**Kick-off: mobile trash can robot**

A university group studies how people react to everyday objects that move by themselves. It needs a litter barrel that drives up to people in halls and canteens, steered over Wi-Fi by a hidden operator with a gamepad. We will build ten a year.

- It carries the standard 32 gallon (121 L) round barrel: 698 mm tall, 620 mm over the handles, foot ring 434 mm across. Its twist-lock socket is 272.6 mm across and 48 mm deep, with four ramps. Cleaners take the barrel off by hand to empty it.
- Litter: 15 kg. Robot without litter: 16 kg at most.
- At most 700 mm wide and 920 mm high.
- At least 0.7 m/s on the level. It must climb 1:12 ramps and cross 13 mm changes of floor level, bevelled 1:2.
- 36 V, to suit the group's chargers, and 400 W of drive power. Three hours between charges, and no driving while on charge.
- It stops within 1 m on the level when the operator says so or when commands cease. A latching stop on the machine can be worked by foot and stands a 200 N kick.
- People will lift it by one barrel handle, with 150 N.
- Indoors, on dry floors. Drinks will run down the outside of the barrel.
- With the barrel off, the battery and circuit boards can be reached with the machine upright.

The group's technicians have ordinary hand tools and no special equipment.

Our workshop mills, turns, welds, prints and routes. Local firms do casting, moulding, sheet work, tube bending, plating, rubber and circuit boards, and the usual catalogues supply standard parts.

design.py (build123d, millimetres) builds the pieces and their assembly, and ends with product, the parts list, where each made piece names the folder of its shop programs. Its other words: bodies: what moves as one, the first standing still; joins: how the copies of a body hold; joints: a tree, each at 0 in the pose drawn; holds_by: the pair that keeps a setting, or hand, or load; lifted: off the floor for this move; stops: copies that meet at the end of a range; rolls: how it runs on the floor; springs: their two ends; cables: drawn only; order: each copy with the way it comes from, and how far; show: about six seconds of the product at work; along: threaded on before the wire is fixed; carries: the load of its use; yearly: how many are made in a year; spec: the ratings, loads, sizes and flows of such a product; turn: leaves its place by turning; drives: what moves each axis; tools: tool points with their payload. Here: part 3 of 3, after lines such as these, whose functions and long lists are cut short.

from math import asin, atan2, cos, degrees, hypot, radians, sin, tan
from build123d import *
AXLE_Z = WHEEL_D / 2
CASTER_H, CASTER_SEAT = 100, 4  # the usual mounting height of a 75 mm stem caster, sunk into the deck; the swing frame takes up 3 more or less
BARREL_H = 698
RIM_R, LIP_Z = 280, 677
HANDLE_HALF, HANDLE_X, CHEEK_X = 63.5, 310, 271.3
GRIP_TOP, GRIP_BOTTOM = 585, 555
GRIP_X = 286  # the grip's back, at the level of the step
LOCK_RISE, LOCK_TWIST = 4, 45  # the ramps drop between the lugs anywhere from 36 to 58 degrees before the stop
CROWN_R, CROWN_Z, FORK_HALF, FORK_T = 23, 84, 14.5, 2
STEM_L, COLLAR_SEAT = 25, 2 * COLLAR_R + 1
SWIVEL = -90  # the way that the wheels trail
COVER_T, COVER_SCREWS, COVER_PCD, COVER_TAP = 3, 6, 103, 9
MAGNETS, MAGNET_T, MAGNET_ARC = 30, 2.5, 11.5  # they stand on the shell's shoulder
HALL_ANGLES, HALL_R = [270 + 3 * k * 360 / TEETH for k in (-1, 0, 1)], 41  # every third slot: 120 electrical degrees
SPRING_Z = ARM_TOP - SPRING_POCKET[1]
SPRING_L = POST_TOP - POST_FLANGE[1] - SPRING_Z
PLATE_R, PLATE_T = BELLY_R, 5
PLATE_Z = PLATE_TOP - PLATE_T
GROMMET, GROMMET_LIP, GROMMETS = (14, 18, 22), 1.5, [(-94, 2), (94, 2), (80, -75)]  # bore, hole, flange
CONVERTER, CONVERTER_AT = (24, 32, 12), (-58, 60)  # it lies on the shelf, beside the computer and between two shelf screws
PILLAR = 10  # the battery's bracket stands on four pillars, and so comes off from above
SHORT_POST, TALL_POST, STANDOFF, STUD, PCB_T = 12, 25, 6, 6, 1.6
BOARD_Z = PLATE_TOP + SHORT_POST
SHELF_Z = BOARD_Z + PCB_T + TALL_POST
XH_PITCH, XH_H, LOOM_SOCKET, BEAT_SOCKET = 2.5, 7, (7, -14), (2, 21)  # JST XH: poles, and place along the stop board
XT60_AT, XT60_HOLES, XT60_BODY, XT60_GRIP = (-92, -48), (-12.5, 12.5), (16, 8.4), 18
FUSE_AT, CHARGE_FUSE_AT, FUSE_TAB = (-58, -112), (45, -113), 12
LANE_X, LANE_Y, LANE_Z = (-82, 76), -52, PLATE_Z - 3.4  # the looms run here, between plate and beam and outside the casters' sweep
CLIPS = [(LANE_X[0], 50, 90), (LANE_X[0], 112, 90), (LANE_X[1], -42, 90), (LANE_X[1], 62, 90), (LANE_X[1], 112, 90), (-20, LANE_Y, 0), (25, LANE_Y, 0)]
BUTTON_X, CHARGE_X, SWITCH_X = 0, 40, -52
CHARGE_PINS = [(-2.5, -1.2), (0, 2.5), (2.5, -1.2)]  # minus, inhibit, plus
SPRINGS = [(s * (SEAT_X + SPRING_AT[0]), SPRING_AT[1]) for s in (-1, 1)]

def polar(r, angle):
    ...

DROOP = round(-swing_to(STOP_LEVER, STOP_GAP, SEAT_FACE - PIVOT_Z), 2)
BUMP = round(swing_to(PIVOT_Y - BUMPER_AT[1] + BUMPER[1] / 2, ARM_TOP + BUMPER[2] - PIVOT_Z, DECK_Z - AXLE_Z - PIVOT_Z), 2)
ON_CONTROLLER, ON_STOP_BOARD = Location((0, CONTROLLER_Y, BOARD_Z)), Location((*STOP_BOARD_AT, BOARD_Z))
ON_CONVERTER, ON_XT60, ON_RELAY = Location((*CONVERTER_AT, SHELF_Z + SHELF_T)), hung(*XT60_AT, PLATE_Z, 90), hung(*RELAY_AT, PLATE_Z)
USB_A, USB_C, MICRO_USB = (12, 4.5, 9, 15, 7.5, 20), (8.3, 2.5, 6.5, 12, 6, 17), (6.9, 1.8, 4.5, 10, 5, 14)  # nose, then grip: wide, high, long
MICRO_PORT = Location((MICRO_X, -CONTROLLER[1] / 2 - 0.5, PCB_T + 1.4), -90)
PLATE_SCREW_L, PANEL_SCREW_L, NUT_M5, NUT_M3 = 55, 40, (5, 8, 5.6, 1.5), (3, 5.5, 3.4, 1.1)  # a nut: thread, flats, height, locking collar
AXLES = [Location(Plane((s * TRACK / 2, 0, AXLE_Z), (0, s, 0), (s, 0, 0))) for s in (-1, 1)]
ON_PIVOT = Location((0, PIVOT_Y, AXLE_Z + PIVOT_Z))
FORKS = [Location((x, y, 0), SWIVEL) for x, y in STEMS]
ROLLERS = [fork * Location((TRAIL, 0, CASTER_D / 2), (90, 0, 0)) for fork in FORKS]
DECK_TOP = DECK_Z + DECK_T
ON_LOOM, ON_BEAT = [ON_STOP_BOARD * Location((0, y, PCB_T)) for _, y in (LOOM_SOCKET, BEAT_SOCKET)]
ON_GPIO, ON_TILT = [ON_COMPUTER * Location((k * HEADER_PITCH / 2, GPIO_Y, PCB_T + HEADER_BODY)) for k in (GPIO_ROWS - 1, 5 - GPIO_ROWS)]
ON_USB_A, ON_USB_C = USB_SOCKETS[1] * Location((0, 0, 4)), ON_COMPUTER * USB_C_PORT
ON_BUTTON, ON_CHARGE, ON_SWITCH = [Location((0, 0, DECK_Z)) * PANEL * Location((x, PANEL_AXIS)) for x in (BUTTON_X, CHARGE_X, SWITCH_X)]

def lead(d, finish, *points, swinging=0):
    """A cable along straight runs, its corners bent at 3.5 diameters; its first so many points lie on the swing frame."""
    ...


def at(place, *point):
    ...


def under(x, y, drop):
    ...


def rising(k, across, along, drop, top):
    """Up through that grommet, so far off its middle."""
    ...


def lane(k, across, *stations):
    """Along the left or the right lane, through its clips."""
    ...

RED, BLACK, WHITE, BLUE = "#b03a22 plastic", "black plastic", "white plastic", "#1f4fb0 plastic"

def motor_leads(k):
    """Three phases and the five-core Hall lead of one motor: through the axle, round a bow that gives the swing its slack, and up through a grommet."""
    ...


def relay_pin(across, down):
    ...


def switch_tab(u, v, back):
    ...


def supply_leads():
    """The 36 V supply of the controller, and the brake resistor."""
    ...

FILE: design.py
def stop_leads():
    """The stop board's loom, and the coil circuit through stop button and main switch."""
    (x, y), (cx, cy), z = XT60_AT, CHARGE_FUSE_AT, PLATE_Z - 7
    coil_in, coil_out, top = relay_pin(1, 0), relay_pin(-1, 0), BOARD_Z + 22

    def pole(k, drop):
        """From that pole of the plug down through the grommet."""
        pin = at(ON_LOOM, (k - 3) * XH_PITCH, 0, XH_H + 2.8)
        return [pin, (pin.X, pin.Y, top), *rising(2, 1.8 * (k - 3), 0, drop, top)[::-1]]

    def to_panel(k, across, end):
        return [*pole(k, 9), *lane(1, across, -52, 120), (end.X, 160 + across, end.Z), end]

    minus, inhibit, plus = [at(ON_CHARGE, *pin, -16) for pin in CHARGE_PINS]
    feed, onward = [at(ON_BUTTON, u, 0, -43) for u in (7, -7)]
    return [
        lead(1.6, BLACK, *pole(0, 9), (54, LANE_Y - 10, LANE_Z), (34, LANE_Y - 5.6, LANE_Z), (-26, LANE_Y - 5.6, LANE_Z), under(-34, LANE_Y - 5.6, 9), under(-50, LANE_Y - 2, 9), (-66, y, z), (x + XT60_BODY[1] / 2, y, z)),
        lead(1.2, RED, *pole(1, 9), *lane(1, -6, -52, 118), (36, 148, feed.Z), (feed.X, 152, feed.Z), feed),
        lead(1.6, BLACK, *to_panel(2, -3.6, minus)), lead(1.2, BLUE, *to_panel(3, -1.2, inhibit)), lead(1.6, RED, *to_panel(4, 1.2, plus)),
        lead(1.6, RED, *pole(5, 9), (82, cy, z), (cx + 13, cy, z)),
        lead(1.2, BLACK, *pole(6, 19), (coil_out.X, -10, coil_out.Z - 5), (coil_out.X, 20, coil_out.Z), coil_out),
        lead(1.2, RED, onward, (onward.X, 152, onward.Z), (SWITCH_X + 3.5, 170, onward.Z - 6), *switch_tab(3.5, 4, 26)),
        lead(1.2, RED, *switch_tab(3.5, -4, 28)[::-1], (-36, 160, LANE_Z - 3), (-20, 157, LANE_Z - 1), (46, 157, LANE_Z - 1), *lane(1, 3.6, 122, 46), under(84, 29, 9), (coil_in.X, 29, coil_in.Z), coil_in),
    ]


def computer_leads():
    """The data lead, the heartbeat, the converter's 36 V supply through the main switch, its return, and its 5 V lead."""
    usb, micro, computer = at(ON_USB_A, USB_A[5], 0, 0), at(ON_CONTROLLER * MICRO_PORT, MICRO_USB[5], 0, 0), at(ON_USB_C, USB_C[5], 0, 0)
    plus, minus, out = [at(ON_CONVERTER, u, -CONVERTER[1] / 2, CONVERTER[2] / 2) for u in (-7, -3, 8)]
    (x, y), feed = XT60_AT, at(ON_BUTTON, 7, 2.3, -43)
    gpio, beat, high = at(ON_GPIO, 0, 0, 14), at(ON_BEAT, 0, 0, XH_H + 2.8), SHELF_Z + 36
    return [
        lead(3, BLACK, usb, (77, usb.Y, usb.Z), (77, 26, usb.Z + 8), (micro.X, 26, usb.Z + 8), (micro.X, 9, micro.Z + 18), (micro.X, 9, micro.Z), micro),
        lead(2, WHITE, gpio, (gpio.X, gpio.Y, high), (60, 50, high), (beat.X, beat.Y, high - 10), beat),
        lead(1.2, RED, feed, (feed.X, 152, feed.Z), (SWITCH_X - 2, 168, feed.Z - 9), *switch_tab(-3.5, 4, 30)),
        lead(1.2, RED, plus, (plus.X, 22, plus.Z), *rising(0, -1.6, 5.2, 14, plus.Z)[::-1], under(LANE_X[0] - 5.5, 26, 12), *lane(0, -5.5, 42, 126),
             (SWITCH_X - 3.5, 156, LANE_Z - 3), *switch_tab(-3.5, -4, 32)),
        lead(1.2, BLACK, minus, (minus.X, 17, minus.Z), *rising(0, 0, 3.5, 9, minus.Z)[::-1], under(-87, -4, 9), under(x - 2.6, y + 20, 7), under(x - 2.6, y + XT60_BODY[0] / 2, 7)),
        lead(2.5, BLACK, out, (out.X, 16, out.Z), (computer.X, 16, computer.Z), computer),
    ]


# ================================================================ product
def copies(name, count, first=1):
    return [f"{name}-{k}" for k in range(first, first + count)]


def made(folder, material, finish):
    return {"folder": folder, "material": material, "finish": finish}


def unit(name, finish, material, grams=None, **more):
    return {"bought": name, "finish": finish, "material": material, **({"grams": grams} if grams else {}), **more}


def thread(male, d, pitch, z0, z1):
    return {"male": male, "d": d, "pitch": pitch, "from": [0, 0, z0], "to": [0, 0, z1]}


def put(names, way=None, travel=None):
    return {"put": names, "from": list(way), "travel": travel} if way else {"put": names}


# the parts of a hub motor: finish, material, grams, and how many it has
MOTOR_FIXED = {
    "Axle": ("blackened steel", "steel C45", 125, 1), "Key": ("steel", "steel C45", 2, 1), "Window bush": ("white plastic", "PA6", 0.2, 1), "End bush": ("black plastic", "PA6", 0.2, 1),
    "Stator carrier": ("blackened steel", "steel", 195, 1), "Stator dowel": ("blackened steel", "spring steel", 0.1, 1), "Stator": ("steel", "electrical steel M400-50A", 290, 1),
    "Winding": ("copper", "copper", 210, 1), "Hall board": ("green plastic", "FR4", 2, 1), "Hall sensor": ("black plastic", "epoxy", 0.1, len(HALL_ANGLES)),
    "Shell bearing inner ring": ("steel", "bearing steel 100Cr6", 7, 1), "Cover bearing inner ring": ("steel", "bearing steel 100Cr6", 14, 1)}
MOTOR_TURNING = {
    "Rotor shell": ("aluminium", "aluminium A380", 355, 1), "Magnet ring": ("blackened steel", "steel", 145, 1), "Magnet": ("chrome", "neodymium", 3.4, MAGNETS),
    "Tyre": ("black rubber", "rubber NR", 185, 1), "Motor cover": ("aluminium", "aluminium A380", 125, 1), "Cover screw": ("zinc steel", "steel", 0.8, COVER_SCREWS),
    "Shaft seal": ("black rubber", "rubber NBR", 2, 1), "Shell bearing outer ring": ("steel", "bearing steel 100Cr6", 15, 1), "Cover bearing outer ring": ("steel", "bearing steel 100Cr6", 25, 1)}


def of_motor(n, parts):
    return [name for part, (*_, count) in parts.items() for name in copies(part, count, (n - 1) * count + 1)]


ABOVE, BELOW, LEFT, RIGHT, BEFORE, BEHIND = (0, 0, 1), (0, 0, -1), (-1, 0, 0), (1, 0, 0), (0, 1, 0), (0, -1, 0)
SIDES = {1: "left wheel", 2: "right wheel"}
ARMS = {1: "Left arm-1", 2: "Right arm-1"}
OUTWARD = {1: LEFT, 2: RIGHT}
MOTOR = "brushless hub motor wheel 140 mm with solid tyre, Hall sensors and 16 mm flatted axle, 36 V 200 W, 16 rpm/V"
CASTER = f"swivel castor, wheel 75 mm, mounting height {CASTER_H} mm, ball race and stem M10 x {STEM_L}, 40 kg"
DRIVER = "two-axis brushless motor controller 12 to 56 V, 40 A an axis (ODrive v3.6)"
PI = "single-board computer 5 V 6 W with Wi-Fi (Raspberry Pi 4)"

product = {
    "name": "Mobile trash can robot",
    "yearly": 10,
    "pieces": {
        "Deck": made("deck", "HDPE", "#262624 plastic"),
        "Boss": made("boss", "HDPE", "#262624 plastic"),
        "Left arm": made("left_arm", "aluminium 6061-T6", "aluminium"),
        "Right arm": made("right_arm", "aluminium 6061-T6", "aluminium"),
        "Cross beam": made("cross_beam", "stainless steel 304", "stainless steel"),
        "Pivot block": made("pivot_block", "aluminium 6061-T6", "aluminium"),
        "Spring post": made("spring_post", "aluminium 6061-T6", "aluminium"),
        "Spring": made("spring", "stainless steel 304", "stainless steel"),
        "Stem sleeve": made("stem_sleeve", "free-cutting steel 11SMnPb30", "zinc steel"),
        "Bay lid": made("bay_lid", "HDPE", "#262624 plastic"),
        "Backing plate": made("backing_plate", "mild steel S235", "zinc steel"),
        "Clamp plate": made("clamp_plate", "mild steel S235", "zinc steel"),
        "Round plate": made("round_plate", "acrylic", "clear"),
        "Shelf": made("shelf", "acrylic", "clear"),
        "Battery bracket": made("battery_bracket", "aluminium 5052-H32", "aluminium"),
        "Foam pad": made("foam_pad", "foam", "black rubber"),
        "Switch bracket": made("switch_bracket", "mild steel S235", "zinc steel"),
        "Filter board": made("filter_board", "FR4", "green plastic"),
        "Stop board": made("stop_board", "FR4", "green plastic"),
        "Barrel": unit("round refuse barrel 32 gallon (121 L), with twist-lock socket", "#4d5351 plastic", "HDPE"),
        "Caster stem": unit(CASTER, "zinc steel", "steel", 70, threads=[thread(True, 10, 1.5, CASTER_H + STEM_L, CASTER_H + 2)]),
        "Caster fork": unit(CASTER, "zinc steel", "steel", 100),
        "Caster wheel": unit(CASTER, "#23252b plastic", "PP", 35),
        "Caster tread": unit(CASTER, "#8b8c86 plastic", "TPE", 50),
        **{name: unit(MOTOR, *part[:3]) for name, part in {**MOTOR_FIXED, **MOTOR_TURNING}.items()},
        "Pivot bush": unit("flanged nylon plain bearing 16 x 20 x 18", "white plastic", "PA6", 3),
        "Beam plug": unit("end plug for tube 16 x 2", "black plastic", "LDPE", 0.8),
        "Post washer": unit("wide washer ISO 7094 M6", "zinc steel", "steel", 5),
        "Panel spacer": unit("round spacer 10 x 5.3 x 20", "aluminium", "aluminium", 3),
        "Grommet": unit("rubber grommet, bore 14, for a hole of 18 in 5 mm", "black rubber", "rubber EPDM", 2),
        "Battery": unit("lithium-ion battery pack 36 V 4.4 Ah, 10S2P 18650, with protection board and thermistor", "#1f6fd0 plastic", "PVC", 1000),
        "Converter": unit("cased step-down converter to 5 V 3 A, input to 60 V, with leads", "black plastic", "ABS", 20),
        "Controller board": unit(DRIVER, "#1c1f26 plastic", "FR4", 55),
        "Motor terminal": unit(DRIVER, "#2f9a55 plastic", "PA6", 9),
        "Power terminal": unit(DRIVER, "#2f9a55 plastic", "PA6", 6),
        "Bus capacitor": unit(DRIVER, "aluminium", "aluminium", 2),
        "Computer board": unit(PI, "#1d7a3a plastic", "FR4", 30),
        "USB socket": unit(PI, "steel", "steel", 5),
        "Network socket": unit(PI, "steel", "steel", 6),
        "Pin header": unit("pin header 1 x 5, 2.54 mm", "black plastic", "brass", 0.4),
        "Hall socket": unit("JST PH socket, 5 pins, side entry", "white plastic", "PA6", 0.4),
        "Hall plug": unit("JST PH plug, 5 pins", "white plastic", "PA6", 0.3),
        "Loom socket": unit("JST XH socket, 7 pins, 3 A", "white plastic", "PA6", 0.9),
        "Loom plug": unit("JST XH plug, 7 pins, 3 A", "white plastic", "PA6", 0.7),
        "Heartbeat socket": unit("JST XH socket, 2 pins", "white plastic", "PA6", 0.3),
        "Heartbeat plug": unit("JST XH plug, 2 pins", "white plastic", "PA6", 0.2),
        "Header plug": unit("crimp plug 1 x 2, 2.54 mm", "black plastic", "PA6", 0.3),
        "Tilt sensor": unit("tilt sensor board with a 2 x 5 socket for the computer's header", "green plastic", "FR4", 3),
        "USB-A plug": unit("USB-A plug of a moulded lead", "black plastic", "PVC", 6),
        "USB-C plug": unit("USB-C plug of a moulded lead", "black plastic", "PVC", 3),
        "Micro-USB plug": unit("micro-USB plug of a moulded lead", "black plastic", "PVC", 2),
        "Brake resistor": unit("aluminium-housed brake resistor 0.5 ohm 50 W", "brass", "aluminium", 30),
        "Battery socket": unit("XT60E-M panel socket 60 A with insulating cap", "#e8b020 plastic", "PA6", 6),
        "Battery plug": unit("XT60H plug 60 A with grip sheath", "#e8b020 plastic", "PA6", 5),
        "Fuse holder": unit("mini blade fuse holder 58 V 30 A", "black plastic", "PA6", 8),
        "Main fuse": unit("mini blade fuse 58 V 20 A", "#d8c020 plastic", "PA6", 0.6),
        "Charge fuse": unit("mini blade fuse 58 V 3 A", "#6a4a90 plastic", "PA6", 0.6),
        "Stop relay": unit("sealed changeover DC power relay with arc magnet and harness socket, contacts 60 V 60 A, making 240 A, coil 36 V 2 W with diode", "black plastic", "PA6", 60),
        "Main switch": unit("snap-in rocker switch 19 x 13, two poles, 48 V 6 A", "black plastic", "PA6", 5),
        "Stop button": unit("latching mushroom stop switch 22 mm, head 40, normally closed, 48 V 1 A", "#c0281e plastic", "PA6", 45, threads=[thread(True, 22, 1, -14, 0)]),
        "Button nut": unit("panel nut M22 x 1", "zinc steel", "brass", 4, threads=[thread(False, 22, 1, 0, 3)]),
        "Charging socket": unit("GX12 charging socket, 3 pins, 42 V 2 A", "chrome", "zinc", 7, threads=[thread(True, 12, 1, -12, 0)]),
        "Socket cap": unit("rubber dust cap with tether for a GX12 socket", "black rubber", "rubber EPDM", 1),
        "Cable clip": unit("self-adhesive cable clip", "black plastic", "PA6", 1),
        **{name: unit(f"hexagon standoff M2.5 x {height}, tapped through", "brass", "brass", grams, threads=[thread(False, 2.5, 0.45, 0, height)])
           for name, height, grams in (("Board post", SHORT_POST, 1.7), ("Filter post", TALL_POST, 3.5))},
        **{name: unit(f"hexagon standoff M2.5 x {height}, male and female", "brass", "brass", grams, threads=[thread(True, 2.5, 0.45, -STUD, 0), thread(False, 2.5, 0.45, height, height - tapped)])
           for name, height, tapped, grams in (("Standoff", STANDOFF, 4.5, 1.1), ("Shelf post", TALL_POST, 8, 4.4))},
        "Pillar": unit("hexagon standoff M3 x 10, male and female", "brass", "brass", 2.2,
                       threads=[thread(True, 3, 0.5, -PLATE_T - 3, 0), thread(False, 3, 0.5, PILLAR, PILLAR - 6)]),
        **{name: unit(f"flanged button head screw ISO 7380-2 M5 x {length}", "blackened steel", "steel", grams, threads=[thread(True, 5, 0.8, -length, 0)])
           for name, length, grams in (("Plate screw", PLATE_SCREW_L, 8), ("Panel screw", PANEL_SCREW_L, 6))},
        "Nut M5": unit("flanged lock nut DIN 6926 M5", "zinc steel", "steel", 2, threads=[thread(False, 5, 0.8, 0, sum(NUT_M5[2:]))]),
        "Nut M3": unit("flanged lock nut M3", "zinc steel", "steel", 0.6, threads=[thread(False, 3, 0.5, 0, sum(NUT_M3[2:]))]),
        **{name: {"bought": size} for name, size in (
            ("Stem washer", "ISO7089 M10"), ("Stem nut", "ISO7040 M10"), ("Block screw", "ISO7380 M6x20"), ("Post screw", "ISO7380 M6x16"), ("Pinch screw", "ISO4762 M5x30"),
            ("Clamp screw", "ISO4762 M6x20"), ("Bumper", "FOOT 12x2"), ("Bracket screw", "ISO7045 M3x12"), ("Pillar screw", "ISO7045 M3x6"), ("Pillar nut", "ISO4032 M3"),
            ("Standoff nut", "ISO4032 M2.5"), ("Board screw", "ISO7045 M2.5x5"), ("Shelf screw", "ISO7045 M2.5x8"), ("Under screw", "ISO7045 M2.5x10"),
            ("Resistor screw", "ISO7045 M2.5x4"), ("Socket nut", "ISO4035 M12x1"))},
    },
    "bodies": {
        "base": ["Deck-1"],
        "swing frame": ["Cross beam-1", *copies("Beam plug", 2), *ARMS.values(), *copies("Pinch screw", 2), *copies("Bumper", 2), *copies("Clamp plate", 2), *copies("Clamp screw", 8),
                        *of_motor(1, MOTOR_FIXED), *of_motor(2, MOTOR_FIXED)],
        **{side: of_motor(n, MOTOR_TURNING) for n, side in SIDES.items()},
        **{f"fork {n}": [f"Caster fork-{n}"] for n in (1, 2, 3)},
        **{f"caster wheel {n}": [f"Caster wheel-{n}", f"Caster tread-{n}"] for n in (1, 2, 3)},
    },
    # block, post, pinch and clamp screws go in with medium threadlocker; the small screws and plain nuts near the acrylic are sealed with screw varnish
    "joins": [
        ["Barrel-1", "Boss-1", "snap"],  # a bayonet: the boss's four barbed fingers click behind the socket's lands
        ["Boss-1", "Deck-1", "weld"], ["Bay lid-1", "Boss-1", "rests"], ["Main switch-1", "Switch bracket-1", "snap"], ["Socket cap-1", "Charging socket-1", "press"],
        *[[name, "Deck-1", "press"] for name in copies("Stem sleeve", 3)],
        *[join for n, arm in ARMS.items() for join in (
            [f"Axle-{n}", f"Clamp plate-{n}", "clamp"], [f"Beam plug-{n}", "Cross beam-1", "press"], [f"Bumper-{n}", arm, "glue"], [f"Pivot bush-{n}", f"Pivot block-{n}", "press"],
            [f"Pin header-{n}", f"Filter board-{n}", "solder"], [f"Hall socket-{n}", f"Filter board-{n}", "solder"])],
        ["Foam pad-1", "Battery bracket-1", "glue"], ["Foam pad-2", "Battery bracket-1", "glue"], ["Converter-1", "Shelf-1", "glue"],
        *[[name, "Round plate-1", "glue"] for name in copies("Cable clip", len(CLIPS)) + copies("Foam pad", 2, 3)],
        *[[name, "Round plate-1", "snap"] for name in copies("Grommet", len(GROMMETS))],
        *[[name, "Computer board-1", "solder"] for name in (*copies("USB socket", 2), "Network socket-1")],
        ["Loom socket-1", "Stop board-1", "solder"], ["Heartbeat socket-1", "Stop board-1", "solder"],
        *[[plug, socket, "press"] for plug, socket in (
            ("USB-A plug-1", "USB socket-2"), ("USB-C plug-1", "Computer board-1"), ("Tilt sensor-1", "Computer board-1"),
            ("Micro-USB plug-1", "Controller board-1"), ("Header plug-1", "Computer board-1"), ("Loom plug-1", "Loom socket-1"), ("Heartbeat plug-1", "Heartbeat socket-1"),
            ("Pin header-1", "Controller board-1"), ("Pin header-2", "Controller board-1"), ("Hall plug-1", "Hall socket-1"), ("Hall plug-2", "Hall socket-2"),
            ("Battery plug-1", "Battery socket-1"), ("Main fuse-1", "Fuse holder-1"), ("Charge fuse-1", "Fuse holder-2"))],
    ],
    "joints": [
        {"name": "swing", "type": "hinge", "on": "base", "moves": "swing frame", "at": list(ON_PIVOT.position), "axis": [1, 0, 0], "range": [BUMP, DROOP], "holds_by": "load", "lifted": True},
        *[{"name": side, "type": "hinge", "on": "swing frame", "moves": side, "at": list(AXLES[n - 1].position), "axis": [1, 0, 0]} for n, side in SIDES.items()],
        *[{"name": f"swivel {n}", "type": "hinge", "on": "base", "moves": f"fork {n}", "at": list(at(place, 0, 0, CROWN_Z)), "axis": [0, 0, 1]} for n, place in enumerate(FORKS, 1)],
        *[{"name": f"caster wheel {n}", "type": "hinge", "on": f"fork {n}", "moves": f"caster wheel {n}", "at": list(place.position), "axis": [*polar(1, SWIVEL + 90), 0]}
          for n, place in enumerate(ROLLERS, 1)],
    ],
    "stops": [{"joint": "swing", "at": BUMP, "between": ["Bumper-2", "Deck-1"]}, {"joint": "swing", "at": DROOP, "between": ["Right arm-1", "Post washer-4"]}],
    "springs": [{"copy": f"Spring-{n}", "from": ["swing frame", [x, y, AXLE_Z + SPRING_Z]], "to": ["base", [x, y, AXLE_Z + SPRING_Z + SPRING_L]]} for n, (x, y) in enumerate(SPRINGS, 1)],
    # direct drive at 0.52 N m an ampere: 6 A rated, 15 A peak; 640 rpm unloaded on a charged pack (40 V).
    # The fixed stator turns the magnets, whose poles alternate, across an air gap of 0.5.
    # Set the controller to 0.8 m/s, 1 m/s2 and 3 rad/s2 at most, to draw 18 A and return 2 A at most, and to stop when commands cease. It starts idle.
    # Tripped at its front casters with 15 kg aboard, the robot would go over from 0.95 m/s, and from 0.76 down a 1:12 ramp: where the tilt sensor finds a slope, the computer allows 0.5.
    "drives": [{"joint": side, "by": [f"Stator-{n}", f"Magnet ring-{n}"], "rated": 3.2, "peak": 8, "speed": 3840, "brake": False} for n, side in SIDES.items()],
    "tools": [{"on": "Barrel-1", "at": [0, 0, DECK_TOP + BARREL_H / 2], "payload_kg": 15}],
    "carries": [{"on": ["Barrel-1"], "newtons": 150}],
    "rolls": {"along": [0, 1, 0], "wheels": [*[[side, f"Tyre-{n}"] for n, side in SIDES.items()], *[[f"caster wheel {n}", f"Caster tread-{n}"] for n in (1, 2, 3)]]},
    # 36 V rail (20 A fuse; 12 A at peak torque and 0.8 m/s): battery, XT60, fuse, the relay's make contact, controller; the return runs from the XT60 to the controller.
    # Charge, 42 V 2 A: capped socket, the stop board's blocking diode, a 3 A fuse of its own, main fuse, XT60. The socket's plus pin is dead without the charger,
    # and the diode ends the charge at 41.3 V, which leaves the pack room for what braking returns. It works with the robot switched off.
    # Relay coil, 36 V 55 mA: that 3 A fuse, the stop board, stop button, one pole of the main switch, coil, the stop board's transistor. The relay makes the 200 A that fill the controller's capacitors.
    # Heartbeat: a monostable keeps the transistor on only while the computer's control loop toggles a pin at 100 Hz, and lets go 0.2 s after that pin stays high, low or dead.
    # The loop toggles it while the operator's packets arrive, the gamepad's stop key is free, and the controller (given 3 s to start) reports no fault; so the operator can stop the robot from anywhere.
    # The charger's plug bridges the socket's third pin to minus, which holds the monostable cleared: the robot cannot drive while it is plugged in.
    # When the relay drops, it takes the controller off the pack and lays the brake resistor across it; the resistor can never lie across the pack.
    # The motors then feed the resistor through the bridges' diodes: 30 kg stop from 0.8 m/s in 0.5 m, and creep down 1:12 at 0.45 m/s. Hub motors have no parking brake: park it on the level.
    # 5 V 3 A rail: converter, computer. The converter takes 0.2 A at 36 V from the stop button's live tab, through the main switch's other pole; its return runs to the XT60.
    # The computer commands the controller by a USB lead and is steered over Wi-Fi.
    # Each motor: three 16 AWG phase wires (15 A peak) from a bridge of the controller, through the axle to the winding.
    # Each Hall board: 5 V 30 mA, ground and three signals by a five-core lead, through its filter board to a sensor header.
    "cables": motor_leads(0) + motor_leads(1) + supply_leads() + stop_leads() + computer_leads(),
    "order": [
        put(["Deck-1"]), put(["Boss-1"], ABOVE, 15), put(copies("Stem sleeve", 3), ABOVE, 35),
        put(copies("Spring post", 2), BELOW, 40), put(copies("Post washer", 2), ABOVE, 10), put(copies("Post screw", 2), ABOVE, 20),
        {"group": "panel", "steps": [
            put(["Switch bracket-1"]), put(["Stop button-1"], BEFORE, 50), put(["Button nut-1"], BEHIND, 45),
            put(["Charging socket-1"], BEFORE, 25), put(["Socket nut-1"], BEHIND, 20), put(["Main switch-1"], BEFORE, 25), put(["Socket cap-1"], BEFORE, 10),
            put(["Brake resistor-1"], BEHIND, 40), put(copies("Resistor screw", 2), BELOW, 45)]},
        put(copies("Panel spacer", 2), BELOW, 30), put(["@panel"], BELOW, 30), put(copies("Panel screw", 2), ABOVE, 45), put(copies("Nut M5", 2, 6), BELOW, 15),
        {"group": "electronics", "steps": [
            put(["Round plate-1"]), put(copies("Grommet", len(GROMMETS)) + copies("Foam pad", 2, 3), ABOVE, 10),
            put(copies("Board post", 8) + copies("Filter post", 4), ABOVE, 10), put(copies("Under screw", 12), BELOW, 15),
            put(copies("Pillar", 4), ABOVE, 15), put(copies("Pillar nut", 4), BELOW, 10),
            put(["Battery socket-1", *copies("Fuse holder", 2), "Stop relay-1", *copies("Cable clip", len(CLIPS))], BELOW, 25),
            put(copies("Bracket screw", 5), BELOW, 20), put(copies("Nut M3", 5), ABOVE, 10),
            put(["Controller board-1", *copies("Motor terminal", 2), *copies("Power terminal", 2), *copies("Bus capacitor", 8)], ABOVE, 30), put(copies("Shelf post", 4), ABOVE, 10),
            *[step for n in SIDES for step in (
                {"group": f"filter {n}", "steps": [put([f"Filter board-{n}"]), put([f"Pin header-{n}"], BELOW, 10), put([f"Hall socket-{n}"], ABOVE, 10)]},
                put([f"@filter {n}"], ABOVE, 20))],
            {"group": "stop board", "steps": [put(["Stop board-1"]), put(["Loom socket-1", "Heartbeat socket-1"], ABOVE, 10)]}, put(["@stop board"], ABOVE, 15),
            put(copies("Board screw", 8, 5), ABOVE, 10),
            put(["Main fuse-1", "Charge fuse-1"], BELOW, 15), put(["Loom plug-1", "Heartbeat plug-1"], ABOVE, 10),
            put(["Micro-USB plug-1"], BEHIND, 10)]},
        put(["@electronics"], BELOW, 100),
        put(copies("Plate screw", 5), ABOVE, 60), put(copies("Nut M5", 5), BELOW, 15),
        *[put([f"Caster {part}-{n}" for part in ("stem", "fork", "wheel", "tread")], BELOW, 40) for n in (1, 2, 3)],
        put(copies("Stem washer", 3), ABOVE, 25), put(copies("Stem nut", 3), ABOVE, 25),
        put(copies("Spring", 2), BELOW, 70),
        {"group": "frame", "steps": [
            put(["Cross beam-1"]),
            *[step for n, arm in ARMS.items() for step in (
                {"group": f"pivot {n}", "steps": [put([f"Pivot block-{n}"]), put([f"Pivot bush-{n}"], OUTWARD[n], 25)]},
                put([f"@pivot {n}"], OUTWARD[n], 50), put([arm], OUTWARD[n], 30), put([f"Beam plug-{n}"], OUTWARD[n], 12))],
            put(copies("Pinch screw", 2), BELOW, 35), put(copies("Bumper", 2), ABOVE, 10)]},
        put(["@frame"], BELOW, 80), put(copies("Backing plate", 2), ABOVE, 10), put(copies("Block screw", 4), ABOVE, 25),
        put(copies("Post washer", 2, 3), BELOW, 10), put(copies("Post screw", 2, 3), BELOW, 20),
        *[step for n in SIDES for step in (
            put(of_motor(n, MOTOR_FIXED) + of_motor(n, MOTOR_TURNING), BELOW, 110), put([f"Clamp plate-{n}"], BELOW, 20), put(copies("Clamp screw", 4, 4 * n - 3), BELOW, 30))],
        {"put": copies("Hall plug", 2), "path": [[0, 8, 0], [0, 0, 70]]},
        {"group": "shelf", "steps": [
            put(["Shelf-1"]), put(copies("Standoff", 4), ABOVE, 10), put(copies("Standoff nut", 4), BELOW, 10),
            put(["Computer board-1", *copies("USB socket", 2), "Network socket-1"], ABOVE, 20), put(copies("Board screw", 4), ABOVE, 10),
            put(["Header plug-1", "Tilt sensor-1", "Converter-1"], ABOVE, 10), put(["USB-C plug-1"], BEHIND, 10), put(["USB-A plug-1"], RIGHT, 12)]},
        put(["@shelf"], ABOVE, 60), put(copies("Shelf screw", 4), ABOVE, 60),
        put(["Battery-1"], ABOVE, 90),
        {"group": "bracket", "steps": [put(["Battery bracket-1"]), put(copies("Foam pad", 2), BELOW, 70)]}, put(["@bracket"], ABOVE, 90),
        put(copies("Pillar screw", 4), ABOVE, 90), put(["Battery plug-1"], ABOVE, 90), put(["Bay lid-1"], ABOVE, 10),
        {**put(["Barrel-1"], ABOVE, 60), "turn": {"at": [0, 0, DECK_TOP], "axis": [0, 0, 1], "angle": LOCK_TWIST}},
    ],
    "show": [
        {"move": {"roll": 800}, "seconds": 2},
        {"move": {"roll": 800}, "seconds": 0.6},
        {"move": {"roll": 720, **{f"swivel {n}": 180 for n in (1, 2, 3)}}, "seconds": 0.8},
        {"move": {"roll": -80}, "seconds": 2},
        {"move": {"roll": 0, **{f"swivel {n}": 360 for n in (1, 2, 3)}}, "seconds": 0.8},
    ],
    "spec": {"size": [2 * HANDLE_X, 2 * RIM_R, DECK_TOP + BARREL_H], "grams": 14600, "volts": 36, "watts": 400,
             "loads": [{"on": "Stop button-1", "newtons": 200, "way": BEHIND},
                       {"on": "Barrel-1", "newtons": 150, "way": [0, 0, 1], "at": [(GRIP_X + HANDLE_X) / 2, 0, DECK_TOP + GRIP_BOTTOM]},
                       *[{"joint": side, "newton_metres": 8} for side in SIDES.values()]]},
}
